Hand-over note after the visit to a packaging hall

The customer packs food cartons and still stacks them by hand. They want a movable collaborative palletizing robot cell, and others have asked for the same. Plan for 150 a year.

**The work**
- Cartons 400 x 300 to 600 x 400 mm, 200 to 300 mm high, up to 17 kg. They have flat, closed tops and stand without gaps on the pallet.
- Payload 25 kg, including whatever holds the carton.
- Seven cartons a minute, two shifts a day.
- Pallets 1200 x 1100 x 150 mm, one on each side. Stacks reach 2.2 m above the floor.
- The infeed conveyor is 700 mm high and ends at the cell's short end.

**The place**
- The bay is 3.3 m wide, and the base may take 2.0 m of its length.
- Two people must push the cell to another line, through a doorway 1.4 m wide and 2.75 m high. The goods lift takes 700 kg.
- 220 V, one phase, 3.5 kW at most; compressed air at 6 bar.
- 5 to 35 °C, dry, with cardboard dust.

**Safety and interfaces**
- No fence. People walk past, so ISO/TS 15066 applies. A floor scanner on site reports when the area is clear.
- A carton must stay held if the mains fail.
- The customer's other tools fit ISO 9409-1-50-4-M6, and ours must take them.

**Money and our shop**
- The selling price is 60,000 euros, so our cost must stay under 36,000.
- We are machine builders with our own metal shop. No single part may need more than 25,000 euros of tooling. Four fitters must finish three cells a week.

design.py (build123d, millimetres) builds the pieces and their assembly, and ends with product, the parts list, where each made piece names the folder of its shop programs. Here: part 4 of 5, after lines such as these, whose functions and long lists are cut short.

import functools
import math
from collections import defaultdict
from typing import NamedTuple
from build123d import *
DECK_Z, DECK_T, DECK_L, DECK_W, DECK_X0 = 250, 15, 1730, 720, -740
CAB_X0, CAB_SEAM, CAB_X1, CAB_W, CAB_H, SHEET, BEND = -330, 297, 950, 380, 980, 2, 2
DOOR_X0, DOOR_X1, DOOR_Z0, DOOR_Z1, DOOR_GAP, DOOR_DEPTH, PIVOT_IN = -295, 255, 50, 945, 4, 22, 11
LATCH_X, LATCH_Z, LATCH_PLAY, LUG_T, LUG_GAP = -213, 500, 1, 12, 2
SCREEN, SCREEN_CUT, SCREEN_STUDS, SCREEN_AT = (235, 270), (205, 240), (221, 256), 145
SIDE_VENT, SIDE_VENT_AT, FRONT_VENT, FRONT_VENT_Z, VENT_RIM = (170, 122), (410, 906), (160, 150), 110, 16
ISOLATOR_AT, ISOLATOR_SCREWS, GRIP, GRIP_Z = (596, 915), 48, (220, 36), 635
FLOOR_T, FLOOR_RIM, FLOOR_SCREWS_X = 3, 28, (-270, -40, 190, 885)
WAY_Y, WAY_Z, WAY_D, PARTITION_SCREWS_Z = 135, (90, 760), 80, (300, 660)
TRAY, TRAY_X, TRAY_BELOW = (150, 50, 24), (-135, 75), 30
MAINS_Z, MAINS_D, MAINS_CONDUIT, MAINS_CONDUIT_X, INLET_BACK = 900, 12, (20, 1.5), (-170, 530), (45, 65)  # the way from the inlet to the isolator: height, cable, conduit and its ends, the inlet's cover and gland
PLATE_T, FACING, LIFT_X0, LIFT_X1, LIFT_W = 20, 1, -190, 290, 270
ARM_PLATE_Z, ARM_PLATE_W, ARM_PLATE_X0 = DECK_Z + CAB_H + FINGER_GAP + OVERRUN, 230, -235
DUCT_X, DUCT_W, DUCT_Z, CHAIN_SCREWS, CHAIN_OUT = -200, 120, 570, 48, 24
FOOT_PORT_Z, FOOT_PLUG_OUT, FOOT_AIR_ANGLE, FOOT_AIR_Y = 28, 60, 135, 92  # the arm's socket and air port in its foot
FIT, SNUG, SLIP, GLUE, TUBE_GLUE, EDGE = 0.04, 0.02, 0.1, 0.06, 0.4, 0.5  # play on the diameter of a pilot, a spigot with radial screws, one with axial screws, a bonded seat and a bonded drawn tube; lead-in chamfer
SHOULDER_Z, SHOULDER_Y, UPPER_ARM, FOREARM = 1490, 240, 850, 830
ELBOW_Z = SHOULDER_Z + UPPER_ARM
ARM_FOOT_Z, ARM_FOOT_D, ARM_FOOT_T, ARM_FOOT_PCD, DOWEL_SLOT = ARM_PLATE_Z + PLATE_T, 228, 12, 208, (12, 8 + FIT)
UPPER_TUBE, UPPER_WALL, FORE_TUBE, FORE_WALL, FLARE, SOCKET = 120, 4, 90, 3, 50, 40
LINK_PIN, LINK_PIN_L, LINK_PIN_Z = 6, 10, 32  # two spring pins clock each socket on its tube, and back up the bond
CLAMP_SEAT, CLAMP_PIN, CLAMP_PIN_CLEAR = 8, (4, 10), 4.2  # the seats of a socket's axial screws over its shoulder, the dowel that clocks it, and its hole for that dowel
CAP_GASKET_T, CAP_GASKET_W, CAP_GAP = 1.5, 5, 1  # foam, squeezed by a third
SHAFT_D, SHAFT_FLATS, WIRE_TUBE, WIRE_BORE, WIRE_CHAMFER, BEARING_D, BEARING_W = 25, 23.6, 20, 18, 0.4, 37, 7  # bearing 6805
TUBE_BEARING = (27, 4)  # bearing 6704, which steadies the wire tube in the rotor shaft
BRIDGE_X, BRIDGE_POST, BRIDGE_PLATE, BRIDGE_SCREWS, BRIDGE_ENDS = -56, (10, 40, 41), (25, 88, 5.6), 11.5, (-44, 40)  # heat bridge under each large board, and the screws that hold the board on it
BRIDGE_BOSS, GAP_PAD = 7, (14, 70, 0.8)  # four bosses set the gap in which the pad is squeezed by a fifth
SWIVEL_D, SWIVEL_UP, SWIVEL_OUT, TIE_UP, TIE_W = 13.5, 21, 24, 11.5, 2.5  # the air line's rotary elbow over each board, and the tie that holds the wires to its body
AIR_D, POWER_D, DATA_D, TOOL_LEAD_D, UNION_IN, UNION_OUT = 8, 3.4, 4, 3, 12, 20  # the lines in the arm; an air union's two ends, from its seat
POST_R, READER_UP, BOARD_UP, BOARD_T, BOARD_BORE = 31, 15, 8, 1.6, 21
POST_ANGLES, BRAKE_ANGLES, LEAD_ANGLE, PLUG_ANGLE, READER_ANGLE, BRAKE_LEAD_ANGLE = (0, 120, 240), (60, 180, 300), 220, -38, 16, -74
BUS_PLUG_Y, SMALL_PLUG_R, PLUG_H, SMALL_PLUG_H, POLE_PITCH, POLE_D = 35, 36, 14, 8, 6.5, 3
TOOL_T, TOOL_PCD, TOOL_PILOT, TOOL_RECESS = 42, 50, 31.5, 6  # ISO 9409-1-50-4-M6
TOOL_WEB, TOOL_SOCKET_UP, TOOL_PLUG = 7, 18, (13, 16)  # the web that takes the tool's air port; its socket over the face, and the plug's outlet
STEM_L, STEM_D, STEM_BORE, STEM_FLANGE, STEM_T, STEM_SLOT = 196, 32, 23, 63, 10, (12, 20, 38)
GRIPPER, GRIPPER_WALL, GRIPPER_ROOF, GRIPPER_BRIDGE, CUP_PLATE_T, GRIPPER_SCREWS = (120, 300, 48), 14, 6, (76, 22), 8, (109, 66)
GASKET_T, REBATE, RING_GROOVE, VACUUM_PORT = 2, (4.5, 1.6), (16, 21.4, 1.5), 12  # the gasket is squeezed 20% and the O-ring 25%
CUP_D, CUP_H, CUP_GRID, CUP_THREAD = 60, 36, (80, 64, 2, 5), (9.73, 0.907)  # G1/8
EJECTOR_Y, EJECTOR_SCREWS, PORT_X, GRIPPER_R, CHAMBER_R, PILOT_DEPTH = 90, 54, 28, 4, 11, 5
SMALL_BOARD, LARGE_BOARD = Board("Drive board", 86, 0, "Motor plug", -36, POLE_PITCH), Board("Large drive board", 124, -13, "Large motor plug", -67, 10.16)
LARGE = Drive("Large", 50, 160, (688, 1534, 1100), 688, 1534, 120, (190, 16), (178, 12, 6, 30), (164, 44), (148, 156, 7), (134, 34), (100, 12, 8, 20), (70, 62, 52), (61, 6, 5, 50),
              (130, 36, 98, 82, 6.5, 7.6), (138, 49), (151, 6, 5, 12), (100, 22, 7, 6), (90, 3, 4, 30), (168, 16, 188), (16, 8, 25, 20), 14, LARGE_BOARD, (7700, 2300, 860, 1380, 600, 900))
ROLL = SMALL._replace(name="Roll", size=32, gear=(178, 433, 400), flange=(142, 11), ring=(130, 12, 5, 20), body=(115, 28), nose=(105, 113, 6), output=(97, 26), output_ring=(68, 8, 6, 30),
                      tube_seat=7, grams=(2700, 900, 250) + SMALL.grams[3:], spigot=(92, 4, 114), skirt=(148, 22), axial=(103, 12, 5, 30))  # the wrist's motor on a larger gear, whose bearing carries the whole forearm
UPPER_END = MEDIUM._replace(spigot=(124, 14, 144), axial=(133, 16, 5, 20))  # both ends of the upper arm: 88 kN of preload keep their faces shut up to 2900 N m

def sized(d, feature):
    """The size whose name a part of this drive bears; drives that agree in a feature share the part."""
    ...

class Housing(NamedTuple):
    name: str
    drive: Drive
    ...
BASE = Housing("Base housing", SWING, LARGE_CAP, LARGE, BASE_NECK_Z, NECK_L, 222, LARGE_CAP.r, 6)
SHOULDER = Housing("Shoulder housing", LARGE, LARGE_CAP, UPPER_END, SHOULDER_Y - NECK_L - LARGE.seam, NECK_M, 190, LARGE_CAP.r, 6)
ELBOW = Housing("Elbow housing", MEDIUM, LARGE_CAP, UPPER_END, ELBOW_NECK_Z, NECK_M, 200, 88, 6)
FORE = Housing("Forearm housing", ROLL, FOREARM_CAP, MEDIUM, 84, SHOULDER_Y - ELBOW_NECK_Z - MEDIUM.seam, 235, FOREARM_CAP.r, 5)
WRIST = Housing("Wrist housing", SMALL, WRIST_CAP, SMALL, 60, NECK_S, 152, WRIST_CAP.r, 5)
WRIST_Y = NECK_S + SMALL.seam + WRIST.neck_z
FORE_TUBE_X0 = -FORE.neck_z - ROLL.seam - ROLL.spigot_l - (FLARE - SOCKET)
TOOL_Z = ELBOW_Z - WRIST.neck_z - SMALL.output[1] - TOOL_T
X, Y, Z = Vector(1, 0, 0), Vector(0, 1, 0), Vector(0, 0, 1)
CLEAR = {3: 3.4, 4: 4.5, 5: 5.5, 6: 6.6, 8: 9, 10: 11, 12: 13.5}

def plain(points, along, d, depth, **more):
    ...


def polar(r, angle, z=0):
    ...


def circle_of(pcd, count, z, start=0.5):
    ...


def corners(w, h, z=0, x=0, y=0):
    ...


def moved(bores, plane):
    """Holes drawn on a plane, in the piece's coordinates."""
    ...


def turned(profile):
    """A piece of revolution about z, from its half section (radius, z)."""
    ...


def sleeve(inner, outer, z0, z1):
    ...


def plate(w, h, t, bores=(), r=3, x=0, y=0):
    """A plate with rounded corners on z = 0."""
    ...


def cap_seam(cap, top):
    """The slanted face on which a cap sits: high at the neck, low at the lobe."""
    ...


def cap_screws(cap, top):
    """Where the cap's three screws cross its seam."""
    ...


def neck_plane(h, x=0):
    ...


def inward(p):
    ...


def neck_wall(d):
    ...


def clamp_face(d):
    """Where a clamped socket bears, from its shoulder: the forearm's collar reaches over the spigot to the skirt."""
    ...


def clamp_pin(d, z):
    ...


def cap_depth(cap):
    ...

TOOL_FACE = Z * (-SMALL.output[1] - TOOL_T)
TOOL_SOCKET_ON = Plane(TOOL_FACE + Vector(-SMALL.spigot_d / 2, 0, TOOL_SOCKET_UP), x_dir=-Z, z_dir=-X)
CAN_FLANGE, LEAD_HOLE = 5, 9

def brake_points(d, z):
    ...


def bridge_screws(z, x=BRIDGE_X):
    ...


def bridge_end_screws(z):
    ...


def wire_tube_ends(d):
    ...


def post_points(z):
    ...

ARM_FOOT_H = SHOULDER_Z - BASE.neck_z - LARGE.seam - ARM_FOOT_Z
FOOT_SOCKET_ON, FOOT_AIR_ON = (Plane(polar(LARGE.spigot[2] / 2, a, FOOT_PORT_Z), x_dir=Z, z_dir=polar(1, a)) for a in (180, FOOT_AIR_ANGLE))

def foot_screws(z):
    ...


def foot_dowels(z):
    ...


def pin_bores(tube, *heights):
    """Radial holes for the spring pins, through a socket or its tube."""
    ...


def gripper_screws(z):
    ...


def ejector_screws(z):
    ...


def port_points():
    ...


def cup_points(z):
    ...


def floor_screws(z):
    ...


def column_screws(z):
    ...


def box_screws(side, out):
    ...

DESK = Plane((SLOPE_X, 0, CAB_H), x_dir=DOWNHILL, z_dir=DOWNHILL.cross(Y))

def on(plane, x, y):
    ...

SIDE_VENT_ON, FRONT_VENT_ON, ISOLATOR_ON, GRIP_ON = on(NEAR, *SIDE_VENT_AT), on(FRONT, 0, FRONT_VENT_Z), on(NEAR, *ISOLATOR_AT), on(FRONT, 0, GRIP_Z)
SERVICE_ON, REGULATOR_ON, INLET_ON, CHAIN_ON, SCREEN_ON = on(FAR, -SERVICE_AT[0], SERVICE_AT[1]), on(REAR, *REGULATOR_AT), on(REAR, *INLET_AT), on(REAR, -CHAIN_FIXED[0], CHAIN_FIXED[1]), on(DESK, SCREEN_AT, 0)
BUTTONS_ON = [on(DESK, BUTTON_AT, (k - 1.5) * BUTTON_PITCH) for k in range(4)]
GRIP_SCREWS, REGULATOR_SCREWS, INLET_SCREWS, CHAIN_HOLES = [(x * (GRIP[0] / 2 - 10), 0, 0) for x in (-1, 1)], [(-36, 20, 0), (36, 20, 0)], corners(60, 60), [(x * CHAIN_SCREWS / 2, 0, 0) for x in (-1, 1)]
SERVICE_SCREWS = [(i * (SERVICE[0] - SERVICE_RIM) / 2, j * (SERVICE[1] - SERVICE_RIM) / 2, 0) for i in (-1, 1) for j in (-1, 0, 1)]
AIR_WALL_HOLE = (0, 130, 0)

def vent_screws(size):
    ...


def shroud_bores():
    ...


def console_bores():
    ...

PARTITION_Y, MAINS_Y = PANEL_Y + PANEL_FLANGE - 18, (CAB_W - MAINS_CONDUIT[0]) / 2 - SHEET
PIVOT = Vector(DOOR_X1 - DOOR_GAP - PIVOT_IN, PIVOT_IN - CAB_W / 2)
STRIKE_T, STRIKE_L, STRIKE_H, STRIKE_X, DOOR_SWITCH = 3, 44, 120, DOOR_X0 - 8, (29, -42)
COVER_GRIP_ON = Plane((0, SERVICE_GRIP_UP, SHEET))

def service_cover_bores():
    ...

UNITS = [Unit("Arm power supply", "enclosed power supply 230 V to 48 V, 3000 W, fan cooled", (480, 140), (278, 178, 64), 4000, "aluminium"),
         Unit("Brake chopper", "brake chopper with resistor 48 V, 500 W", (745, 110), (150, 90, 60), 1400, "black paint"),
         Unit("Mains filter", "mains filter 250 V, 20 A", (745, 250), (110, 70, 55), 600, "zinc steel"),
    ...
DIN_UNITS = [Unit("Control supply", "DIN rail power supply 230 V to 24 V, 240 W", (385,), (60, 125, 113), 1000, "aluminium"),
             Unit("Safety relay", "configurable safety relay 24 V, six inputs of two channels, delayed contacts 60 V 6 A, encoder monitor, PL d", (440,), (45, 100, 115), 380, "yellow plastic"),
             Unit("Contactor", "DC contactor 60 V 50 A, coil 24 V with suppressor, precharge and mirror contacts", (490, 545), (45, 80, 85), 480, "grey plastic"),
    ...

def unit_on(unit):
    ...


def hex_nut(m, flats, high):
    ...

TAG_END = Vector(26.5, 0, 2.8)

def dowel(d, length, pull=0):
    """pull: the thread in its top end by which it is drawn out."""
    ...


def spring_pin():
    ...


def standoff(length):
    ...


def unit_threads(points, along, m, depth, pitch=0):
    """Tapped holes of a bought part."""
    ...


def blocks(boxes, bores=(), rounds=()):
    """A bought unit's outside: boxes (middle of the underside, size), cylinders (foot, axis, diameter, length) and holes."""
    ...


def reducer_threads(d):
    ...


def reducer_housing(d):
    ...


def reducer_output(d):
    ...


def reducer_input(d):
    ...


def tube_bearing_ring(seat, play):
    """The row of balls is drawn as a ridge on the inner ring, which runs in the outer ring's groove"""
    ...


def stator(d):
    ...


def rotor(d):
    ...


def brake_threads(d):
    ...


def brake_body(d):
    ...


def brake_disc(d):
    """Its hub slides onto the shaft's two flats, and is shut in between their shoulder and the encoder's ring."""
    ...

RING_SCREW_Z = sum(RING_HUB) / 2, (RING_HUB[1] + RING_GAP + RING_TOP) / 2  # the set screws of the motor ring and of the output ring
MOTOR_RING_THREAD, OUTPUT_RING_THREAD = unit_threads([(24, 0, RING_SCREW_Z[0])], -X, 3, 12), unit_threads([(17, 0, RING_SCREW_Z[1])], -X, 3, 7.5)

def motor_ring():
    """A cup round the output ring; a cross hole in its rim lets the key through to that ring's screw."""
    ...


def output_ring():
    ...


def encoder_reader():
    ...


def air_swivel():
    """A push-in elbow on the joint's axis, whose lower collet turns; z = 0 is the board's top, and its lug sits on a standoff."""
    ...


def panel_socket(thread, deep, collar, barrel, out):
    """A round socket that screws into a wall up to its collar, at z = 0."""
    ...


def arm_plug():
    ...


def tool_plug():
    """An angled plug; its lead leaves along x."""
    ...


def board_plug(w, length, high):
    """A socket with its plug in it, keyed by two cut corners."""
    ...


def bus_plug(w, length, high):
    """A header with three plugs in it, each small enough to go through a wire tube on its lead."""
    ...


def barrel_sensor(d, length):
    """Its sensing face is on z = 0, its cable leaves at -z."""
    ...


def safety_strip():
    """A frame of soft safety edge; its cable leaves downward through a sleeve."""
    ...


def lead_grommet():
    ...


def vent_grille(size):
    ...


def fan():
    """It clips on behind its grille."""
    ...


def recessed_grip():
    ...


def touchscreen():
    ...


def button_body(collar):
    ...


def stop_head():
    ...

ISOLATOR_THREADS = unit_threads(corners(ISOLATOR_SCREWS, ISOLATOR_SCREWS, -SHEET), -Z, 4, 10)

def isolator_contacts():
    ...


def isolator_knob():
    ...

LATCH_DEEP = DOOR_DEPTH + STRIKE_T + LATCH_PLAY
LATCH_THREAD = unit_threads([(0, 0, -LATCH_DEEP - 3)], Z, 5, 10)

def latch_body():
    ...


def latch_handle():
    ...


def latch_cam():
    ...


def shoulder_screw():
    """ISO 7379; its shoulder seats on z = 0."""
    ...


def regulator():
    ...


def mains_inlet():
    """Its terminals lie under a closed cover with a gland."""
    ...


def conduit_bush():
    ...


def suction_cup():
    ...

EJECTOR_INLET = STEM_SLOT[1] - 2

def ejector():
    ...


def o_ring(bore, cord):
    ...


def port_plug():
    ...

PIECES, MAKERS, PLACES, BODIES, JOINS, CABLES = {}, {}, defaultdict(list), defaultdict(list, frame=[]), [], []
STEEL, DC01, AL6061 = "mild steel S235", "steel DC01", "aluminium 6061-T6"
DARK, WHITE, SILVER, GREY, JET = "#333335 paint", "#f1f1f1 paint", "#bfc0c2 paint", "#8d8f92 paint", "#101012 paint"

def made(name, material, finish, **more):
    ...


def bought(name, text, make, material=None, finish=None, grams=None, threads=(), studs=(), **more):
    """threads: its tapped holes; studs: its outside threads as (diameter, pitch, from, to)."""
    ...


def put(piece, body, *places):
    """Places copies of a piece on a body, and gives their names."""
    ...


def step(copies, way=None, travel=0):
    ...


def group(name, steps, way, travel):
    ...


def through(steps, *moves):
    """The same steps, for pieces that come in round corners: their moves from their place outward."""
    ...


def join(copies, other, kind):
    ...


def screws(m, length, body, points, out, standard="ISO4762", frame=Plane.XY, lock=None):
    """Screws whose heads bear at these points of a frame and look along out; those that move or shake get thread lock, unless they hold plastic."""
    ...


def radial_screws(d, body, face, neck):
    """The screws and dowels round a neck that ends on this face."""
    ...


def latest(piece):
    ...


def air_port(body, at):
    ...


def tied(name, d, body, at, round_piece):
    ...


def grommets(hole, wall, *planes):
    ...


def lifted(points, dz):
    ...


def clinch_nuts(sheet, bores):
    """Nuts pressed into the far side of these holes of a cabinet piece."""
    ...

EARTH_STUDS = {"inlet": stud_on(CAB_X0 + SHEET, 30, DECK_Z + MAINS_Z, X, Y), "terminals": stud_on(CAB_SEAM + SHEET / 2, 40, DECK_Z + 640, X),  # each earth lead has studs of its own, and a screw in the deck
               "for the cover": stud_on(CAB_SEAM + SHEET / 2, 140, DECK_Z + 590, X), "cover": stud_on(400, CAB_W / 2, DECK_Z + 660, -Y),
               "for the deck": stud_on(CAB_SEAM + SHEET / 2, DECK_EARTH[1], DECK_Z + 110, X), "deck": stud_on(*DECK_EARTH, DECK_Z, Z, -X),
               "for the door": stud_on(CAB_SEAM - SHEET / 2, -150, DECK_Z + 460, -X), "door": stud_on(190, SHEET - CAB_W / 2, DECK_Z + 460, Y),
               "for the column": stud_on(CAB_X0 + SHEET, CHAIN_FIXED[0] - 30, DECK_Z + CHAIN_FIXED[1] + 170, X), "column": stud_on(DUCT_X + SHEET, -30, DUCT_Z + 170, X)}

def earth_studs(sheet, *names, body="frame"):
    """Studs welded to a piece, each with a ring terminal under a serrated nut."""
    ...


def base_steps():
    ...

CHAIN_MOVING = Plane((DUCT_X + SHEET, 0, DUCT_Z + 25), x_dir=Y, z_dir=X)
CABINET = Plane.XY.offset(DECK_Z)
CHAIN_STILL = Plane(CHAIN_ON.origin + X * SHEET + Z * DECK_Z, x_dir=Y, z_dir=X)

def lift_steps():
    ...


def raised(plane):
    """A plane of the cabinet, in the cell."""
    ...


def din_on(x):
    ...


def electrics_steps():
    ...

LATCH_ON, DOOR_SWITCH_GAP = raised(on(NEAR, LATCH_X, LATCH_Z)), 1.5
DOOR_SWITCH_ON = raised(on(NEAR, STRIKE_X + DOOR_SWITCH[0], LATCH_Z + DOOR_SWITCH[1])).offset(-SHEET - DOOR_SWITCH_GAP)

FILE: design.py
def cabinet_steps():
    floor = put(made("Floor frame", STEEL, WHITE), "frame", CABINET)
    shroud = join(put(made("Shroud", DC01, WHITE), "frame", CABINET), floor, "weld")
    console = join(join(put(made("Console", DC01, WHITE), "frame", CABINET), floor, "weld"), shroud, "weld")
    partition = put(made("Partition", DC01, WHITE), "frame", Plane((CAB_SEAM - SHEET / 2, 0, DECK_Z), x_dir=Y, z_dir=X))
    roof = put(made("Roof", DC01, WHITE), "frame", CABINET)
    for wall in (shroud, console):
        join(partition + roof, wall, "weld")
    low, high = DECK_Z + DOOR_Z0 + DOOR_GAP, DECK_Z + DOOR_Z1 - DOOR_GAP
    lugs = join(put(made("Hinge lug", STEEL, WHITE), "frame", Pos(PIVOT + Z * (low - LUG_GAP - LUG_T)), Pos(PIVOT + Z * (high + LUG_GAP))), shroud, "weld")
    strike = join(put(made("Door strike", STEEL, WHITE), "frame", Pos(STRIKE_X, SHEET - CAB_W / 2, DECK_Z + LATCH_Z)), shroud, "weld")
    trays = join(put(made("Cable tray", DC01, WHITE), "frame", *[Pos(x, CAB_W / 2 - SHEET, DECK_Z + z - TRAY_BELOW) for x in TRAY_X for z in WAY_Z]), shroud, "weld")
    mouths = [Plane((x, MAINS_Y, DECK_Z + MAINS_Z), z_dir=way) for x, way in zip(MAINS_CONDUIT_X, (-X, X))]
    conduit = join(join(put(made("Mains conduit", STEEL, WHITE), "frame", Plane(mouths[0].origin, z_dir=X)), shroud, "weld"), console, "weld")
    steps = step(shroud) + clinch_nuts(shroud, shroud_bores()) + step(lugs + strike, Y, 30) + step(trays + conduit, -Y, 30) + earth_studs(shroud, "inlet", "for the column") + step(floor, -Z, 20)
    steps += group("partition", step(partition) + earth_studs(partition, "terminals", "for the cover", "for the deck", "for the door"), X, 250)
    steps += group("console", step(console) + clinch_nuts(console, console_bores()), X, 700) + step(roof, Z, 300)
    bush = bought("Conduit bush", "push-in end bush for conduit 20, bore 15", conduit_bush, "PA6", "black plastic", 1)
    for mouth, way in zip(mouths, ((-X * 50, -Y * 450), (X * 20, -Y * 40, -Z * 300, Y * 200))):  # in through the door or the service opening
        steps += through(step(join(put(bush, "frame", mouth), conduit, "press")), *way)
    strip = bought("Safety strip", "safety edge frame 340 x 220, 14 x 24, trips at 30 N, 15 overtravel, 24 V, four wires", safety_strip, "rubber EPDM", "#c3c6ca rubber", 190)  # it gives further than the lift runs on
    steps += step(join(put(strip, "frame", Pos(0, 0, DECK_Z + CAB_H)), roof, "glue"), Z, 20)
    switch = bought("Door switch", "inductive safety switch M12, 24 V, 4 mm, two channels", lambda: barrel_sensor(12, 40), "brass", "nickel", 25, studs=[(12, 1, (0, 0, -0.5), (0, 0, -40))])
    steps += step(put(switch, "frame", DOOR_SWITCH_ON), Y, 30) + step(put("Thin nut M12", "frame", DOOR_SWITCH_ON.offset(DOOR_SWITCH_GAP + SHEET - DOOR_DEPTH)), -Y, 30)
    steps += step(put("Thin nut M12", "frame", DOOR_SWITCH_ON.offset(DOOR_SWITCH_GAP + SHEET - DOOR_DEPTH - STRIKE_T - 6)), Y, 30)

    def fitted(name, text, make, plane, material, finish, grams, points, length, seat, travel=40):
        frame = raised(plane)
        return step(put(bought(name, text, make, material, finish, grams), "frame", frame), frame.z_dir, travel) + screws(4, length, "frame", lifted(points, seat), Z, "ISO7380", frame)

    steps += grommets(WAY_D, SHEET, *[Plane((CAB_SEAM + SHEET / 2, WAY_Y, DECK_Z + z), z_dir=-X) for z in WAY_Z]) + grommets(16, SHEET, raised(on(REGULATOR_ON, *AIR_WALL_HOLE[:2])).offset(-SHEET))
    steps = group("cabinet", steps, Z, CAB_H + 30)
    for p in floor_screws(DECK_Z + FLOOR_T):  # in through the door or the service opening
        way = (X * (FLOOR_SCREWS_X[0] - p.X), -Y * 450) if p.X < CAB_SEAM else (Y * (100 - p.Y), -X * 200, Y * 200)
        steps += through(screws(6, 16, "frame", [p], Z), Z * 200, *way)
    steps += screws(6, 10, "frame", [(CAB_SEAM - SHEET / 2, PARTITION_Y, DECK_Z + z) for z in PARTITION_SCREWS_Z], -X)
    steps += fitted("Side vent", "exhaust filter 170 x 122", lambda: vent_grille(SIDE_VENT), SIDE_VENT_ON, "ABS V0", "#c3c6ca plastic", 120, vent_screws(SIDE_VENT), 12, 6)
    text = "filter fan 24 V 6 W, 160 x 150"
    steps += fitted("Fan grille", text, lambda: vent_grille(FRONT_VENT), FRONT_VENT_ON, "ABS V0", "#b4b7ba plastic", 140, vent_screws(FRONT_VENT), 12, 6, 50)
    steps[-2]["put"] += put(bought("Fan", text, fan, "PBT-GF30 V0", "black plastic", 220), "frame", raised(FRONT_VENT_ON))  # drawn with its wheel still
    steps += fitted("Recessed grip", "recessed grip 220 x 36", recessed_grip, GRIP_ON, "ABS", "#b4b7ba plastic", 60, GRIP_SCREWS, 8, 2)
    steps += fitted("Air regulator", "filter regulator G3/8, 10 bar, with gauge and shut-off valve", regulator, REGULATOR_ON, "aluminium", "grey paint", 620, REGULATOR_SCREWS, 8, 3)
    steps += fitted("Mains inlet", "panel inlet IEC 60309, 230 V 32 A, 2 poles and earth, with terminal cover and cable gland", mains_inlet, INLET_ON, "PA6 V0", "#2457a6 plastic", 260, INLET_SCREWS, 10, 5, 70)
    steps += through(step(put("Drag chain end", "frame", CHAIN_STILL)), X * 50, -Y * 450)
    steps += screws(4, 10, "frame", CHAIN_HOLES, Z, "ISO7380", raised(CHAIN_ON))

    frame, text = raised(ISOLATOR_ON), "rotary isolator switch 230 V 32 A, 2 poles, plate 64 x 64"
    holes = plain(corners(ISOLATOR_SCREWS, ISOLATOR_SCREWS), Z, CLEAR[4], 6) + plain([(0, 0, 0)], Z, 6.2, 6)
    contacts = bought("Isolator contacts", text + ", contact block with supply terminal cover and cable gland", isolator_contacts, "PA6 V0", "grey plastic", 170, ISOLATOR_THREADS)
    steps += through(step(put(contacts, "frame", frame)), Y * 250, -Z * 300, Y * 200)
    front = put(bought("Isolator plate", text, lambda: plate(64, 64, 6, holes, r=6), "PA6 V0", "#c4182c plastic", 20), "frame", frame)
    steps += step(front + put(bought("Isolator knob", text, isolator_knob, "PA6 V0", "#c4182c plastic", 16), "isolator", frame), -Y, 20)
    steps += screws(4, 16, "frame", corners(ISOLATOR_SCREWS, ISOLATOR_SCREWS, 6), Z, "ISO7380", frame)

    frame, inside = raised(SCREEN_ON), -DESK.z_dir
    screen = bought("Touchscreen", "touch panel 12.1 inch, 24 V 12 W, Ethernet", touchscreen, "PC-ABS V0", "black plastic", 1700, studs=[(4, 0.7, p, p - Z * 10) for p in corners(*SCREEN_STUDS)])
    steps += step(put(screen, "frame", frame), DESK.z_dir, 50)
    steps += step(put(bought("Nut M4", "ISO4032 M4", lambda: hex_nut(4, 7, 3.2)), "frame", *[frame.location * Pos(p) for p in corners(*SCREEN_STUDS, -SHEET - 3.2)]), inside, 12)
    ring = bought("Panel nut", "panel nut M22 x 1.5", lambda: hex_nut(22, 27, 5), "brass", "nickel", 8, unit_threads([(0, 0, 0)], Z, 22, 5, 1.5))
    thread, text = [(22, 1.5, (0, 0, 0), (0, 0, -14))], "push button 22 mm, 24 V, 1 NO"
    button = bought("Push button", text, lambda: button_body(9), "brass", "nickel", 40, studs=thread), bought("Push button cap", text, lambda: turned([(0, 2), (10, 2), (10, 10), (0, 10)]), "PC", "#9aa0a3 plastic", 3)
    text = "enabling switch 22 mm, three positions (off, on, off), 24 V, two channels"
    enabling = bought("Enabling button", text, lambda: button_body(9), "brass", "nickel", 45, studs=thread), bought("Enabling button cap", text, MAKERS["Push button cap"], "PC", "#9aa0a3 plastic", 3)
    text = "latching mushroom emergency stop switch, 22 mm, head 40, 24 V, two NC contacts"
    stop = bought("Emergency stop", text, lambda: button_body(11), "PA6 V0", "black plastic", 42, studs=thread), bought("Emergency stop head", text, stop_head, "PA6 V0", "#a3141f plastic", 14)
    for plane, (fixed, moving), body in zip(BUTTONS_ON, [button, button, enabling, stop], 3 * ["frame"] + ["stop button"]):  # the push buttons' caps spring back, and are drawn fixed
        steps += step(put(fixed, "frame", raised(plane)) + put(moving, body, raised(plane)), DESK.z_dir, 50)
        steps += through(step(put(ring, "frame", raised(plane).offset(-SHEET - 5))), inside * 45, Y * (50 - plane.origin.Y), -X * 200, -Z * 100, Y * 250)
    cover = put(made("Service cover", DC01, WHITE), "frame", raised(SERVICE_ON))
    frame = Plane(raised(SERVICE_ON).location * COVER_GRIP_ON.location)
    parts = step(cover) + earth_studs(cover, "cover") + clinch_nuts(cover, moved(service_cover_bores(), SERVICE_ON))
    parts += step(put("Recessed grip", "frame", frame), Y, 40) + screws(4, 8, "frame", lifted(GRIP_SCREWS, 2), Z, "ISO7380", frame)
    steps += group("service cover", parts, Y, 40) + screws(4, 8, "frame", lifted(SERVICE_SCREWS, SHEET), Z, "ISO7380", raised(SERVICE_ON))

    text = "quarter turn door latch with locking handle and key, 30 x 100, with detent"
    leaf = put(made("Door", DC01, WHITE), "door", CABINET)
    door = step(leaf) + earth_studs(leaf, "door", body="door")
    latch = put(bought("Door latch", text, latch_body, "zinc", "black paint", 90, studs=[(22, 1.5, (0, 0, 0), (0, 0, -LATCH_DEEP + 0.1))]), "door", LATCH_ON)
    door += step(latch + put(bought("Door latch handle", text, latch_handle, "zinc", "black paint", 70, LATCH_THREAD), "latch", LATCH_ON), -Y, 40)
    door += step(put(ring, "door", LATCH_ON.offset(-SHEET - 5)), Y, 30)
    steps += group("door", door, -Y, 60)
    washer = bought("Hinge washer", "nylon washer 8.4 x 16 x 2", lambda: sleeve(8.4, 16, 0, LUG_GAP), "PA6", "white plastic", 0.3)  # the door stands on it; the gap at the top is its end play
    pin = bought("Hinge pin, thread lock", "shoulder screw 8 x 10, M6, ISO 7379, 12.9", shoulder_screw, "alloy steel 12.9", "blackened steel", 11.1, studs=[(6, 1, (0, 0, -2.6), (0, 0, -11))])
    steps += step(put(washer, "frame", Pos(PIVOT + Z * (low - LUG_GAP))), Y, 30) + step(put(pin, "frame", Pos(PIVOT + Z * (low - LUG_GAP))), Z, 18)
    steps += step(put(pin, "frame", Plane(PIVOT + Z * (high + LUG_GAP), z_dir=-Z)), -Z, 18)
    steps += step(put(bought("Door latch cam", "cam for a quarter turn latch, square 8", latch_cam, "steel", "zinc steel", 40), "latch", LATCH_ON), Y, 10)
    return steps + screws(5, 8, "latch", [(0, 0, -LATCH_DEEP - 3)], -Z, "ISO7380", LATCH_ON)


class ArmAxis(NamedTuple):
    name: str
    housing: Housing
    frame: Plane  # on the reducer's seat: z toward the cap, x toward the neck
    holder: str  # the body that carries the housing
    driven: str  # the body on the output flange
    parent: str
    range: tuple
    lay: int  # how far the wires wind round the air tube at the joint's zero, to leave on the side of their next plug

    @property
    def child(self):
        return self.driven if self.parent == self.holder else self.holder

    def neck(self, back=0):
        """A plane across the neck, so far behind its face."""
        plane = neck_plane(self.housing, self.housing.neck_x - back)
        return Plane(self.frame.from_local_coords(plane.origin), x_dir=self.frame.y_dir, z_dir=self.frame.x_dir)


AXES = [ArmAxis("base", BASE, Plane((0, 0, SHOULDER_Z - BASE.neck_z), x_dir=Y, z_dir=Z), "shoulder link", "column", "column", (-360, 360), 90),
        ArmAxis("shoulder", SHOULDER, Plane((0, SHOULDER_Y - SHOULDER.neck_z, SHOULDER_Z), x_dir=Z, z_dir=Y), "upper arm", "shoulder link", "shoulder link", (-180, 180), 0),
        ArmAxis("elbow", ELBOW, Plane((0, SHOULDER_Y - ELBOW.neck_z, ELBOW_Z), x_dir=-Z, z_dir=Y), "upper arm", "elbow link", "upper arm", (-70, 250), -90),
        ArmAxis("forearm roll", FORE, Plane((-FORE.neck_z, 0, ELBOW_Z), x_dir=Y, z_dir=X), "elbow link", "forearm", "elbow link", (-360, 360), 135),
        ArmAxis("wrist pitch", WRIST, Plane((-FOREARM, WRIST.neck_z, ELBOW_Z), x_dir=X, z_dir=-Y), "forearm", "wrist link", "forearm", (-360, 360), 90),
        ArmAxis("flange", WRIST, Plane((-FOREARM, WRIST_Y, ELBOW_Z - WRIST.neck_z), x_dir=-Y, z_dir=Z), "wrist link", "gripper", "wrist link", (-360, 360), 90)]
JOINTS, COUPLES, DRIVES = [], [], []
PLUG_KINDS = {"Bus plug": ("header with three keyed plugs, none over 10 across: 2 power poles 60 A, and 6 signal poles 4 A", (8, 19, PLUG_H), "yellow plastic", 7),
              "Motor plug": ("keyed plug and socket, 3 poles, 60 A", (7, 20, PLUG_H), "yellow plastic", 7), "Large motor plug": ("keyed plug and socket, 3 poles, 76 A lasting", (9, 30, PLUG_H), "yellow plastic", 14),
              "Brake plug": ("keyed plug and socket, 2 poles, 3 A", (5, 7, SMALL_PLUG_H), "white plastic", 0.5), "Encoder plug": ("keyed plug and socket, 2 x 6 poles, 1 A", (5, 11, SMALL_PLUG_H), "white plastic", 0.7)}


def plugs_on(board):
    """A board's sockets: kind, place and angle."""
    return {"tube": ("Bus plug", (0, BUS_PLUG_Y), 90), "neck": ("Bus plug", (0, -BUS_PLUG_Y), 90), "motor": (board.plug, (board.plug_x, 0), 0),
            "brake": ("Brake plug", tuple(polar(SMALL_PLUG_R, PLUG_ANGLE))[:2], PLUG_ANGLE), "encoder": ("Encoder plug", tuple(polar(SMALL_PLUG_R, -PLUG_ANGLE))[:2], -PLUG_ANGLE)}

def joint_steps(axis):
    """One joint, built on its reducer."""
    h, d, frame, holder, driven = axis.housing, axis.housing.drive, axis.frame, axis.holder, axis.driven
    spinner, up, size, core = axis.name + " rotor", axis.frame.z_dir, d.name + " ", sized(d, "motor")
    at, of = frame.offset, lambda make: functools.partial(make, d)
    ring = lambda spec, body, z, out: screws(*spec[2:], body, circle_of(*spec[:2], z), out, frame=frame)

    text = f"strain wave reducer, high-torque hollow unit {d.size} with crossed roller output bearing, {d.ratio} to 1, {d.gear[0]} N m, peak {d.gear[1]} N m, tilting moment {d.gear[2]} N m"
    case, output, intake = (put(bought(size + "reducer " + part, text, of(make), "alloy steel", finish, grams, threads), body, frame) for part, make, finish, grams, threads, body in
                            zip(("housing", "output", "input"), (reducer_housing, reducer_output, reducer_input), ("grey steel", "bright steel", "bright steel"), d.grams, reducer_threads(d), (holder, driven, spinner)))
    text = f"frameless torque motor {d.motor[0]} x {d.motor[1]}, bore {d.motor[3]}, {d.motor[5]} N m, 48 V"
    shaft, can = put(made(core + "rotor shaft", "alloy steel 42CrMo4", "bright steel"), spinner, frame), put(made(core + "motor housing", AL6061, "aluminium"), holder, frame)
    magnets = join(put(bought(core + "motor rotor", text, of(rotor), "steel ring with neodymium magnets", "nickel", d.grams[4]), spinner, frame), shaft, "glue")
    coils = join(put(bought(core + "motor stator", text, of(stator), "laminated steel and copper, potted", "copper", d.grams[3]), holder, frame), can, "glue")
    steady = [put(bought(f"Tube bearing {name} ring", "thin ball bearing 6704 ZZ, 20 x 27 x 4", functools.partial(tube_bearing_ring, seat, play), "bearing steel", "bright steel", 3), body, at(d.z_steady))
              for name, seat, play, body in (("inner", WIRE_TUBE, 0, driven), ("outer", TUBE_BEARING[0], 0.1, spinner))]
    parts = step(shaft) + step(magnets, up, 100) + step(steady[0] + join(steady[1], shaft, "glue"), -up, 45)
    steps = step(case + output + intake) + group(axis.name + " rotor set", parts, up, 20) + ring(d.intake_ring, spinner, d.z_heads, Z)
    inner = join(put(bought("Rotor bearing inner ring", "BEARING 6805", lambda: sleeve(SHAFT_D, 28.8, 0, BEARING_W)), spinner, at(d.z_bearing)), shaft, "press")  # the journal is ground up to 0.011 over size, and the ring's bore lies under it
    outer = put(bought("Rotor bearing outer ring", "BEARING 6805", lambda: sleeve(29.2, BEARING_D, 0, BEARING_W)), holder, at(d.z_bearing))
    spring = put(bought("Wave spring", "wave spring washer for bearings 37 x 31, 1 fitted, 2.5 free", lambda: sleeve(31.5, BEARING_D - 0.4, 0, 1), "spring steel", "blackened steel", 1, flexible=True), holder, at(d.z_bearing + BEARING_W))
    way = Plane(frame.from_local_coords(polar((d.can[0] - FIT) / 2, LEAD_ANGLE, d.z_lead)), z_dir=frame.from_local_coords(polar(1, LEAD_ANGLE)) - frame.origin)
    bush = join(put(bought("Lead grommet", "push-in cable grommet for a hole of 9, bore 7.4", lead_grommet, "silicone rubber", "black rubber", 0.2), holder, way), can, "press")
    steps += group(axis.name + " stator set", step(can) + step(coils, -up, 70) + step(bush, way.z_dir, 6), up, 110) + ring(d.can_ring, holder, d.body[1] + CAN_FLANGE, Z) + step(inner + outer, up, 50) + step(spring, up, 50)
    # Through the gearing the brake holds 1.4 to 3 times the worst load; more would overload the output bearings in a stop. It closes whenever the arm waits.
    text = f"thin spring-applied brake {d.brake[2]} N m holding, {d.brake[3]} N m slipping, 24 V, bore 25 with two flats, {d.brake[0]} x {d.brake[1]}"
    disc = put(bought(sized(d, "brake") + "brake disc", text, of(brake_disc), "steel with friction lining", "grey steel", 60), spinner, at(d.z_brake))
    steps += step(put(bought(sized(d, "brake") + "brake", text, of(brake_body), "steel", "zinc steel", d.grams[5], brake_threads(d)), holder, at(d.z_brake)) + disc, up, 35)
    steps += screws(*d.brake_ring[2:], holder, brake_points(d, d.z_encoder), Z, frame=frame)
    # Each encoder ring is set to height with a gauge on the brake's face, and held by a set screw; with both off, seal, brake and gear can be changed
    wheel = bought("Motor encoder ring", "magnetic encoder ring 48, bore 25, absolute 18 bit", motor_ring, "steel with ferrite rubber", "blackened steel", 65, MOTOR_RING_THREAD)
    steps += step(put(wheel, spinner, at(d.z_encoder)), up, 15) + screws(3, 8, spinner, [(SHAFT_FLATS / 2 + 8, 0, d.z_encoder + RING_SCREW_Z[0])], X, "ISO4026", frame)
    posts = {length: bought(f"Standoff {length}", f"brass board spacer M3, {length} high, with stud", functools.partial(standoff, length), "brass", "brass", length / 5,
                            unit_threads([(0, 0, length)], -Z, 3, 6.5), [(3, 0.5, (0, 0, 0), (0, 0, -6))]) for length in (READER_UP, BOARD_UP)}
    post = lambda length, z: step(put(posts[length], holder, *[frame.location * Pos(p) for p in post_points(z)]), up, 10)
    steps += step(put(made(h.name, "aluminium A356", SILVER), holder, frame), up, d.z_board + d.seam) + ring(d.ring, holder, -d.flange[1], -Z)

    flange = put(made("Tool flange" if driven == "gripper" else size + "output flange", "aluminium 7075-T6", "aluminium"), driven, frame)
    tube = join(put(made(core + "wire tube", "stainless steel 304", "stainless steel"), driven, frame), flange, "glue")  # it slides through the thin bearing, and comes out with the flange
    track, outside, wide = d.nose
    seal = bought(sized(d, "nose") + "output seal", f"lip seal {track} x {outside} x {wide}, NBR", functools.partial(sleeve, track, outside, 0, wide), "rubber NBR", "black rubber", track / 8)  # drawn as it sits, without its lip
    liner = join(put(made(core + "tube liner", "PTFE", "white plastic", set=True), driven, frame), tube, "stake")
    parts = step(flange) + step(join(put(seal, driven, at(d.z_seal)), flange, "press"), up, 12) + step(tube, up, 30) + step(liner, up, d.z_board + 2 * d.output[1])
    steps += group(axis.name + " output set", parts, -up, d.z_board + d.output[1]) + ring(d.output_ring, driven, d.output_ring[2] + 0.5 - d.output[1] - d.output_t, -Z)
    wheel = bought("Output encoder ring", "magnetic encoder ring 34, bore 20, absolute 18 bit", output_ring, "steel with ferrite rubber", "blackened steel", 24, OUTPUT_RING_THREAD)
    key_side = Plane(at(d.z_encoder).origin, x_dir=frame.x_dir * (-1 if h in (SHOULDER, WRIST) else 1), z_dir=up)  # the key comes over the housing's low rim, or through its neck
    steps += step(put(wheel, driven, key_side), up, 160) + screws(3, 6, driven, [((WIRE_TUBE - FIT) / 2 + 6, 0, RING_SCREW_Z[1])], X, "ISO4026", key_side)
    reader = bought("Encoder reader", "reader board for two absolute magnetic encoder rings, two separate channels, with battery-free turn counter, 3.3 V, 2 x SPI", encoder_reader, "FR4", "green plastic", 14)
    steps += post(READER_UP, d.z_encoder) + step(put(reader, holder, at(d.z_encoder + READER_UP)), up, 160) + post(BOARD_UP, d.z_encoder + READER_UP + BOARD_T)
    if d.board is LARGE_BOARD:
        steps += step(put(made("Heat post", AL6061, "aluminium"), holder, frame.location * Pos(BRIDGE_X, 0, d.z_brake)), up, 120)
        sink = put(made("Heat plate", AL6061, "aluminium"), holder, at(d.z_brake + BRIDGE_POST[2]))
        pad = bought("Gap pad", "soft insulating thermal gap pad 14 x 70 x 1, 6 W/mK, 0.1 MPa at a fifth squeezed, self-adhesive", lambda: blocks([((0, 0, -GAP_PAD[2]), GAP_PAD)]), "silicone", "grey rubber", 3)  # drawn squeezed
        steps += step(sink, up, 120) + step(join(put(pad, holder, on(at(d.z_board), BRIDGE_ENDS[0], 0)), sink, "glue"), up, 120)
    board = put(made(d.board.name, "FR4", "green plastic"), holder, at(d.z_board))
    plugs = []
    for kind, (x, y), angle in plugs_on(d.board).values():  # only the socket is soldered, and the leads come with their plugs on; drawn as one piece
        text, sizes, finish, grams = PLUG_KINDS[kind]
        plugs += put(bought(kind, text, functools.partial(bus_plug if kind == "Bus plug" else board_plug, *sizes), "PA6 V0", finish, grams), holder, at(d.z_board + BOARD_T).location * Pos(x, y) * Rot(0, 0, angle))
    steps += group(axis.name + " board", step(board) + step(join(plugs, board, "solder"), up, 10), up, 140) + screws(3, 6, holder, post_points(d.z_board + BOARD_T)[1:], Z, frame=frame)
    if d.board is LARGE_BOARD:
        steps += screws(4, 55, holder, bridge_screws(d.z_board + BOARD_T), Z, frame=frame) + screws(3, 6, holder, bridge_end_screws(d.z_board + BOARD_T), Z, frame=frame)
    swivel = bought("Air swivel", "rotary push-in elbow, 8 mm tube, with mounting lug, 10 bar", air_swivel, "brass and PBT", "black plastic", 22)  # it takes the joint's twist, and parts the air line; its turning collet is drawn fixed
    steps += step(put(posts[BOARD_UP], holder, frame.location * Pos(POST_R, 0, d.z_board + BOARD_T)), up, 10) + step(put(swivel, holder, at(d.z_board + BOARD_T)), up, 140)
    steps += screws(3, 8, holder, [(POST_R, 0, d.z_board + BOARD_T + BOARD_UP + 3)], Z, frame=frame, lock=False)
    steps += tied("Cable tie", SWIVEL_D + DATA_D, holder, on(at(d.z_board + BOARD_T + TIE_UP), 0, DATA_D / 2), latest(swivel))
    seam = Plane(frame.location * cap_seam(h.cap, h.top - CAP_GAP).location)
    steps += step(put(made(h.cap.name + " gasket", "foam", "black rubber"), holder, seam), up, cap_depth(h.cap))
    m = h.cap.screw  # the cap comes off again when the arm is wired
    steps += step(put(made(h.cap.name, "ABS V0", "black plastic"), holder, at(h.top)), up, cap_depth(h.cap)) + screws(m, 4 * m, holder, lifted(cap_screws(h.cap, h.top), m), Z, frame=frame, lock=False)

    direction = Vector(*(abs(round(c)) for c in up))
    JOINTS.append({"name": axis.name, "type": "hinge", "on": axis.parent, "moves": axis.child, "at": frame.origin, "axis": direction, "range": axis.range})
    JOINTS.append({"name": spinner, "type": "hinge", "on": holder, "moves": spinner, "at": frame.origin, "axis": direction})
    COUPLES.append({"follows": spinner, "drive": axis.name, "ratio": -d.ratio if axis.child == driven else d.ratio, "between": intake + output, "unit": True})
    DRIVES.append({"joint": axis.name, "by": coils + magnets, "rated": d.rated, "peak": d.peak, "speed": d.speed, "brake": True})
    return steps


GRIPPER_ON = Plane((-FOREARM, WRIST_Y, TOOL_Z - STEM_L), x_dir=X, z_dir=Z)
CUPS_Z, STEM_TIES = -GRIPPER[2] - CUP_PLATE_T, (80, 130)
TOOL_SOCKET = Plane(AXES[-1].frame.location * TOOL_SOCKET_ON.location)


def tool_port_steps():
    """Any tool finds air in the middle of the flange, and power and CAN on its far side."""
    socket = bought("Tool socket", "panel socket M8 x 1, 4 poles, 60 V 4 A, with lead", lambda: panel_socket(8, 6, 11, 8, 8), "brass", "nickel", 8, studs=[(8, 1, (0, 0, 0), (0, 0, -6)), (8, 1, (0, 0, 2), (0, 0, 8))])
    return air_port("gripper", Plane(AXES[-1].frame.from_local_coords(TOOL_FACE + Z * TOOL_RECESS), z_dir=-Z)) + step(put(socket, "gripper", TOOL_SOCKET), TOOL_SOCKET.z_dir, 10)


def gripper_steps():
    at = lambda p: GRIPPER_ON.location * Pos(p)
    pin = bought("Dowel 6x12", "ISO2338 6x12", lambda: dowel(6, 12))
    body = put(made("Gripper body", AL6061, "aluminium"), "gripper", GRIPPER_ON)
    steps = step(body) + step(put(made("Gripper gasket", "rubber NBR", "black rubber"), "gripper", at(Z * (CUPS_Z + CUP_PLATE_T))), -Z, 10)
    steps += step(put(made("Cup plate", AL6061, "aluminium"), "gripper", at(Z * CUPS_Z)), -Z, 10) + screws(5, 16, "gripper", gripper_screws(CUPS_Z), -Z, "ISO7380", GRIPPER_ON)
    thread = [(*CUP_THREAD, (0, 0, 0), (0, 0, 7.5))]
    cup = bought("Suction cup", "bellows suction cup 60 mm, 1.5 folds, NBR, G1/8 male with thread sealant and self-closing flow valve, 95 N", suction_cup, "rubber NBR", "#26282c rubber", 36, studs=thread)  # an uncovered cup shuts itself off
    steps += step(put(cup, "gripper", *map(at, cup_points(CUPS_Z))), -Z, 12)
    plug = bought("Port plug", "screw plug G1/8 with seal", port_plug, "steel", "blackened steel", 7, studs=[(*CUP_THREAD, (0, 0, 0), (0, 0, -8))])
    steps += step(put(plug, "gripper", *[at(p) * Rot(90, 0, 0) for p in port_points()]), -Y, 12)
    pump = bought("Vacuum ejector", "vacuum ejector 4 bar, 240 l/min, normally open, with check valve, release valve and vacuum switch, CAN, 18 to 55 V", ejector, "aluminium", "#8d8f92 paint", 330)
    steps += step(put(bought("Ejector O-ring", "ORING 16x2", lambda: o_ring(16, 2), "rubber NBR"), "gripper", at((0, EJECTOR_Y, -RING_GROOVE[2] / 2))), Z, 10)
    steps += step(put(pump, "gripper", at(Y * EJECTOR_Y)), Z, 10) + screws(4, 12, "gripper", ejector_screws(4), Z, frame=GRIPPER_ON)
    steps += step(join(put(pin, "gripper", at((0, -TOOL_PCD / 2, -6))), body, "press"), Z, 10)
    stem = put(made("Gripper stem", AL6061, "aluminium"), "gripper", GRIPPER_ON)
    flange_screws = lambda z, out: [s for p in circle_of(TOOL_PCD, 4, z) for s in through(screws(6, 20, "gripper", [p], out, frame=GRIPPER_ON), out * 30, X * (6 * p.X))]
    steps += step(stem, Z, 12) + flange_screws(STEM_T, Z)
    steps += step(join(put(pin, "gripper", at((0, -TOOL_PCD / 2, STEM_L - 6))), stem, "press"), Z, 10)
    plug = bought("Tool plug", "angled plug M8 x 1, 4 poles, 60 V 4 A, on the ejector's lead", tool_plug, "brass and TPU", "black plastic", 6, unit_threads([(0, 0, 2.5)], Z, 8, 5.5, 1))
    steps = group("gripper", steps, -Z, 30) + flange_screws(STEM_L - STEM_T, -Z) + step(put(plug, "gripper", TOOL_SOCKET), TOOL_SOCKET.z_dir, 10)
    return steps + [s for z in STEM_TIES for s in tied("Stem cable tie", STEM_D + TOOL_LEAD_D, "gripper", at((0, TOOL_LEAD_D / 2, z)) * Rot(0, 0, 120), stem)]


def arm_steps():
    base, shoulder, elbow, roll, pitch, flange = AXES
    mount, foot_on = Plane.XY.offset(ARM_PLATE_Z), Plane.XY.offset(ARM_FOOT_Z)
    top = put(made("Arm plate", STEEL, GREY), "column", mount)
    steps = step(top, Z, 20) + screws(10, 25, "column", column_screws(PLATE_T - 10.5), Z, frame=mount)
    steps += step(join(put(bought("Dowel 8x20", "ISO2338 8x20", lambda: dowel(8, 20)), "column", *map(Pos, foot_dowels(ARM_FOOT_Z - 12))), top, "press"), Z, 20)
    steps += step(put(made("Arm foot", AL6061, SILVER), "column", foot_on), Z, 20) + screws(10, 30, "column", foot_screws(ARM_FOOT_T), Z, frame=foot_on)
    port, text = Plane(foot_on.location * FOOT_SOCKET_ON.location), "M23, 4 power poles of 30 A in pairs, earth and 8 signal poles"  # the arm is wired and tested apart, and plugged on here
    socket = bought("Arm socket", "hybrid panel socket " + text + ", thread M25 x 1.5", lambda: panel_socket(25, 10, 28, 23, 20), "brass", "nickel", 60, studs=[(25, 1.5, (0, 0, 0), (0, 0, -10)), (23, 1, (0, 0, 4), (0, 0, 20))])
    plug = bought("Arm plug", "hybrid plug " + text + ", with cord grip", arm_plug, "brass", "black plastic", 110, unit_threads([(0, 0, 8)], Z, 23, 12, 1))
    steps += step(put(socket, "column", port), -X, 15) + step(put(plug, "column", port), -X, 15) + air_port("column", Plane(foot_on.location * FOOT_AIR_ON.location))
    steps += step(put(made("Cable box", DC01, "#1b1b1d paint"), "column", mount), Z, 80)
    for side in (-1, 1):
        steps += screws(4, 8, "column", box_screws(side, SHEET), Y * side, "ISO7380", mount)

    def joint(axis, way):
        h = axis.housing
        return group(axis.name + " joint", joint_steps(axis) + (clocked(h.neck, axis.holder, axis.neck(), h.name) if h.neck.axial else []), way, 40)

    def in_neck(axis):
        return radial_screws(axis.housing.neck, axis.holder, axis.neck(), latest(axis.housing.name))

    def clocked(d, body, socket, holder):
        pin = bought("Dowel 4x10", "ISO2338 4x10", lambda: dowel(*CLAMP_PIN))
        return step(join(put(pin, body, socket.location * Pos(clamp_pin(d, clamp_face(d) - CLAMP_PIN[1] / 2))), latest(holder), "press"), socket.z_dir, CLAMP_PIN[1])

    def clamped(d, body, socket):
        pcd, count, m, length = d.axial
        aside = lambda p: socket.from_local_coords(inward(p) * -150) - socket.origin
        return [s for p in circle_of(pcd, count, CLAMP_SEAT) for s in through(screws(m, length, body, [p], Z, frame=socket), socket.z_dir * (FLARE + length), aside(p))]

    def link(name, d, body, start, ends):
        tube = put(made(name, AL6061, JET), body, start)
        pin = bought("Spring pin 6x10", f"slotted spring pin {LINK_PIN} x {LINK_PIN_L}, ISO 8752", spring_pin, "spring steel", "blackened steel", 1.4)
        parts = step(tube)
        for piece, plane in ends:
            socket = join(put(made(piece, AL6061, JET), body, plane), tube, "glue")
            parts += step(socket, -plane.z_dir, SOCKET + 10)
            for b in moved(pin_bores(d, LINK_PIN_Z), plane):
                parts += step(join(put(pin, body, Plane(b.at + b.along * 3, z_dir=b.along)), socket, "press"), -b.along, LINK_PIN_L + 5)
        return parts

    # Each link is bonded and pinned in a jig that holds its two spigots in line
    steps += joint(base, Z) + radial_screws(LARGE, "column", foot_on.offset(ARM_FOOT_H), latest("Arm foot")) + joint(shoulder, Y) + in_neck(base)
    upper = link("Upper arm tube", UPPER_TUBE, "upper arm", shoulder.neck(SOCKET - FLARE), [("Upper arm flange", shoulder.neck()), ("Upper arm flange", elbow.neck())])
    steps += group("upper arm link", upper, Z, 40) + clamped(UPPER_END, "upper arm", shoulder.neck()) + joint(elbow, Z) + clamped(UPPER_END, "upper arm", elbow.neck()) + joint(roll, -Y) + in_neck(roll)
    collar = Plane((FORE_TUBE_X0 + FLARE - SOCKET, 0, ELBOW_Z), x_dir=Z, z_dir=-X)
    fore = link("Forearm tube", FORE_TUBE, "forearm", collar.offset(FLARE - SOCKET), [("Forearm collar", collar), ("Wrist flange", pitch.neck())])
    steps += clocked(ROLL, "forearm", collar, "Roll output flange") + group("forearm link", fore, -X, 40) + clamped(ROLL, "forearm", collar)
    return steps + joint(pitch, -X) + in_neck(pitch) + joint(flange, Y) + in_neck(flange) + tool_port_steps() + gripper_steps()


ORDER = base_steps() + lift_steps() + electrics_steps() + cabinet_steps() + arm_steps()


# ---------------------------------------------------------------- cables and air lines
AIR, RED, BLACK, DATA, GREY_CORD, EARTH = "#2a6fd0 plastic", "red rubber", "black rubber", "#6a3d9a rubber", "grey rubber", "#5a9a2a rubber"
LINES = {"air": (AIR_D, AIR), "plus": (POWER_D, RED), "data": (DATA_D, DATA), "minus": (POWER_D, BLACK)}  # what runs through the arm; the wires are fine-stranded for torsion, in thin ETFE
# In a wire tube the air line lies on the axis, and the wires slide round it between line and liner; a whole turn takes up 4 mm of the bow that they have in the next housing
LANES = {"air": (0, 0), "plus": (6.2, 130), "data": (6.2, 90), "minus": (6.2, 50)}
POLES = {"plus": -POLE_PITCH, "data": 0, "minus": POLE_PITCH}
ROUND_MOTOR = {"air": 0, "plus": -16, "data": -27, "minus": -38}  # where they pass a joint's board, in degrees from its neck
BOW = {"plus": (15, -34), "data": (11, -44), "minus": (7, -54)}  # their slack beside its motor: how far off it, and the angle


def cable(d, finish, way):
    """A cable along straight runs between (body, corner) pairs; each corner is rounded to the cable's bend radius."""
    bodies, points = zip(*way)
    legs = [b - a for a, b in zip(points, points[1:])]
    wanted = [0, *(3.5 * d * math.tan(math.radians(a.get_angle(b) / 2)) for a, b in zip(legs, legs[1:])), 0]
    share = [min(1, leg.length / max(a + b, 1)) for leg, a, b in zip(legs, wanted, wanted[1:])]
    marks = [[bodies[0], points[0], legs[0].normalized()]]
    for k in range(1, len(legs)):
        reach = wanted[k] * min(share[k - 1], share[k])
        marks += [[bodies[k], points[k] + leg.normalized() * (side * reach), leg.normalized()] for side, leg in ((-1, legs[k - 1]), (1, legs[k]))]
    marks.append([bodies[-1], points[-1], legs[-1].normalized()])
    kept = [a for a, b in zip(marks, marks[1:]) if (b[1] - a[1]).length > 1]
    CABLES.append({"d": d, "finish": finish, "through": kept + marks[-1:]})


def along(body, frame, *points):
    return [(body, frame.from_local_coords(Vector(p))) for p in points]


def board_top(axis):
    return axis.housing.drive.z_board + BOARD_T


def crest(axis, line):
    """The height at which a line crosses over a joint's board."""
    return board_top(axis) + SWIVEL_UP if line == "air" else max(board_top(axis) + PLUG_H + 12.5, axis.housing.neck_z + 75)


def in_tube(axis, line, z, wound=1):
    """wound: its share of the joint's lay, from 0 at the board to 1 at the output."""
    r, angle = LANES[line]
    return axis.frame.from_local_coords(polar(r, angle + wound * axis.lay, z))


def to_plug(axis, line, plug):
    _, (x, y), _ = plugs_on(axis.housing.drive.board)[plug]
    return along(axis.holder, axis.frame, (x + POLES[line], y, board_top(axis) + PLUG_H), (x + POLES[line], y, crest(axis, line)))


def tube_side(axis, line):
    """From a joint's board, past the tie on its air swivel, down its wire tube to the output flange."""
    (foot, mouth), top = wire_tube_ends(axis.housing.drive), board_top(axis)
    tie = polar((SWIVEL_D + LINES[line][0]) / 2, LANES[line][1])
    start = along(axis.holder, axis.frame, Z * (top + BOARD_UP)) if line == "air" else to_plug(axis, line, "tube") + along(axis.holder, axis.frame, tie + Z * crest(axis, line), tie + Z * (top + 5))
    return start + [(axis.driven if k == 3 else axis.holder, in_tube(axis, line, mouth + (foot + 15 - mouth) * k / 3, k / 3)) for k in ((0, 1, 2, 3) if axis.lay and line != "air" else (0, 3))]


def neck_side(axis, line, partner=None):
    """From a joint's board round its motor into its neck, toward the wire tube of the joint that sits there or into a link tube."""
    h = axis.housing
    beside, top = polar(h.drive.can[0] / 2 + (10.5 if line == "air" else 9), ROUND_MOTOR[line]), crest(axis, line)
    lane = axis.frame.to_local_coords(in_tube(partner, line, 0)) if partner else Vector(0, beside.Y * 0.7, h.neck_z - ROUND_MOTOR[line] / 2.5)
    if line == "air":  # where the drop is too short for two square bends, the tube runs aslant
        way = along(axis.holder, axis.frame, (SWIVEL_OUT, 0, top), (beside.X, 0, top), (beside.X + 2 * max(0, 56 - top + lane.Z), lane.Y, lane.Z))
    else:
        (off, angle), r = BOW[line], h.drive.can[0] / 2
        bow = [polar(r + off, angle, lane.Z), (r + 12, lane.Y, lane.Z)] if partner else [beside + Z * (lane.Z + 32), (r + 12, lane.Y, lane.Z)]
        way = to_plug(axis, line, "neck") + along(axis.holder, axis.frame, beside + Z * top, *bow)
    return way + along(axis.holder, axis.frame, *([] if partner else [(h.neck_x + 40, lane.Y, lane.Z)]))


def joint_leads(axis):
    """The motor's three phases, the brake and the encoder, each to its plug on the joint's board."""
    d, top = axis.housing.drive, board_top(axis)
    size, outside = 2 if d.board is SMALL_BOARD else 3.4, max(d.can[0] / 2 + 11, d.board.edge(LEAD_ANGLE) + 5)  # 1 and 4 mm2 in PTFE
    for k, finish in ((-1, BLACK), (0, RED), (1, "#d8c020 rubber")):
        aside = polar(1.7 * k, LEAD_ANGLE + 90) + Z * (1 if k else -1.95)
        inside, clear, over = polar(d.motor[0] / 2 - 2.5, LEAD_ANGLE) + aside, polar(outside + size * (k == 0), LEAD_ANGLE) + aside, top + PLUG_H + 3.1 * size
        pole = Vector(d.board.plug_x, -k * d.board.pitch)
        cable(size, finish, along(axis.holder, axis.frame, inside + Z * d.z_lead, clear + Z * d.z_lead, (clear.X, clear.Y, over), pole + Z * over, pole + Z * (top + PLUG_H)))
    for finish, plug, angle, z, r in ((GREY_CORD, "brake", BRAKE_LEAD_ANGLE, d.z_brake + 10, d.brake[0] / 2), (DATA, "encoder", READER_ANGLE, d.z_board - BOARD_UP + 2.2, POST_R + 2.5)):
        (x, y), over, clear = plugs_on(d.board)[plug][1], top + SMALL_PLUG_H + 8, max(r + 10, d.board.edge(angle) + 3)
        cable(2.5, finish, along(axis.holder, axis.frame, polar(r, angle, z), polar(clear, angle, z), polar(clear, angle, over), (x, y, over), (x, y, top + SMALL_PLUG_H)))


def earth_end(name, lead=40, body="frame"):
    """From the ring terminal on a stud, straight out of its sleeve."""
    return along(body, EARTH_STUDS[name].offset(1), TAG_END, TAG_END + X * lead)


def terminal(name, x=0, side=1, copy=0):
    """A terminal on the front of a unit on the mounting plate."""
    unit = next(u for u in UNITS + DIN_UNITS if u.name == name)
    _, h, deep = unit.size
    return raised(unit_on(unit)).from_local_coords((x, h / 2 - 14, deep + 10)) if unit in UNITS else din_on(unit.at[copy]).from_local_coords((x, side * (h / 2 - 4), deep - 14))


def from_terminal(at, y, z):
    """Forward from a terminal to the wiring plane y, and up or down in it."""
    return along("frame", Plane.XY, at, (at.X, y, at.Z), (at.X, y, z))


def in_way(k, y, dz, *xs):
    """Points on a straight run through the partition's lower or upper opening."""
    return along("frame", Plane.XY, *[(x, y, DECK_Z + WAY_Z[k] + dz) for x in xs])


def arm_cables():
    base, shoulder, elbow, roll, pitch, flange = AXES
    sources = {"air": terminal("Air valve", 15), "plus": terminal("Terminal row", -30), "minus": terminal("Terminal row", -20), "data": terminal("Terminal row", 15)}
    fixed, moving = CHAIN_STILL.from_local_coords(Z * CHAIN_OUT), CHAIN_MOVING.from_local_coords(Z * CHAIN_OUT)
    loop = [["frame", fixed - Z * 15, -Z], ["column", moving - Z * 15, Z]]
    CABLES.append({"d": 30, "finish": "black plastic", "through": loop})  # the drag chain, whose links are drawn as one thick cable
    lane = Vector(-8, 0)
    chain = along("frame", Plane.XY, fixed + lane + Z * 40, fixed + lane - Z * 15, Vector(fixed.X, fixed.Y, DUCT_Z - 90) + lane) + along("column", Plane.XY, Vector(moving.X, moving.Y, DUCT_Z - 90) + lane, moving + lane + Z * 40)
    cable(4.5, EARTH, earth_end("for the column") + chain + earth_end("column", body="column")[::-1])
    for line, (d, finish) in LINES.items():
        lane, source = -polar(*LANES[line]), sources[line]
        y, z = WAY_Y + 18 + lane.Y, DECK_Z + WAY_Z[1] - lane.X
        feed = from_terminal(source, y, z) + along("frame", Plane.XY, (fixed.X + lane.X, y, z), fixed + lane + Z * 40, fixed + lane - Z * 15)
        feed += along("frame", Plane.XY, Vector(fixed.X, fixed.Y, DUCT_Z - 90) + lane) + along("column", Plane.XY, Vector(moving.X, moving.Y, DUCT_Z - 90) + lane)
        level, skin = Plane.XY.offset(ARM_FOOT_Z + FOOT_PORT_Z - 1.5 * lane.X), LARGE.spigot[2] / 2
        if line == "air":
            outward = polar(1, FOOT_AIR_ANGLE)
            outside, inside = [(moving.X, FOOT_AIR_Y), outward * (FOOT_AIR_Y / outward.Y), outward * (skin + UNION_OUT)], outward * (skin - UNION_IN)
        else:
            outside, inside = [(-skin - FOOT_PLUG_OUT, lane.Y)], (neck_wall(LARGE) - skin, lane.Y)
        cable(d, finish, feed + along("column", level, X * moving.X + lane, *outside))
        foot = along("column", level, inside, tuple(in_tube(base, line, 0))[:2])
        runs = [foot + tube_side(base, line)[::-1], neck_side(base, line, shoulder) + tube_side(shoulder, line)[::-1], neck_side(shoulder, line) + neck_side(elbow, line)[::-1],
                tube_side(elbow, line) + neck_side(roll, line, elbow)[::-1], tube_side(roll, line) + [("forearm", in_tube(roll, line, -120))] + neck_side(pitch, line)[::-1],
                tube_side(pitch, line) + neck_side(flange, line, pitch)[::-1]]
        for run in runs:
            cable(d, finish, run)
    seat, socket, behind = TOOL_FACE + Z * TOOL_RECESS, TOOL_SOCKET_ON.origin, (STEM_D + TOOL_LEAD_D) / 2
    cable(AIR_D, AIR, tube_side(flange, "air") + along("gripper", flange.frame, seat + Z * UNION_IN))
    cable(AIR_D, AIR, along("gripper", flange.frame, seat - Z * UNION_OUT) + along("gripper", GRIPPER_ON, Z * EJECTOR_INLET, (0, EJECTOR_Y - 42, EJECTOR_INLET)))
    cable(TOOL_LEAD_D, DATA, tube_side(flange, "data") + [("gripper", in_tube(flange, "data", socket.Z))] + along("gripper", TOOL_SOCKET, Z * -6))
    down = [(0, behind, STEM_TIES[1] + 15), (0, behind, 48), (0, EJECTOR_Y - 10, 48), (0, EJECTOR_Y - 10, 27)]
    cable(TOOL_LEAD_D, GREY_CORD, along("gripper", TOOL_SOCKET, *[(TOOL_PLUG[1] + x, 0, TOOL_PLUG[0]) for x in (0, 20)]) + along("gripper", GRIPPER_ON, *down))
    for axis in AXES:
        joint_leads(axis)
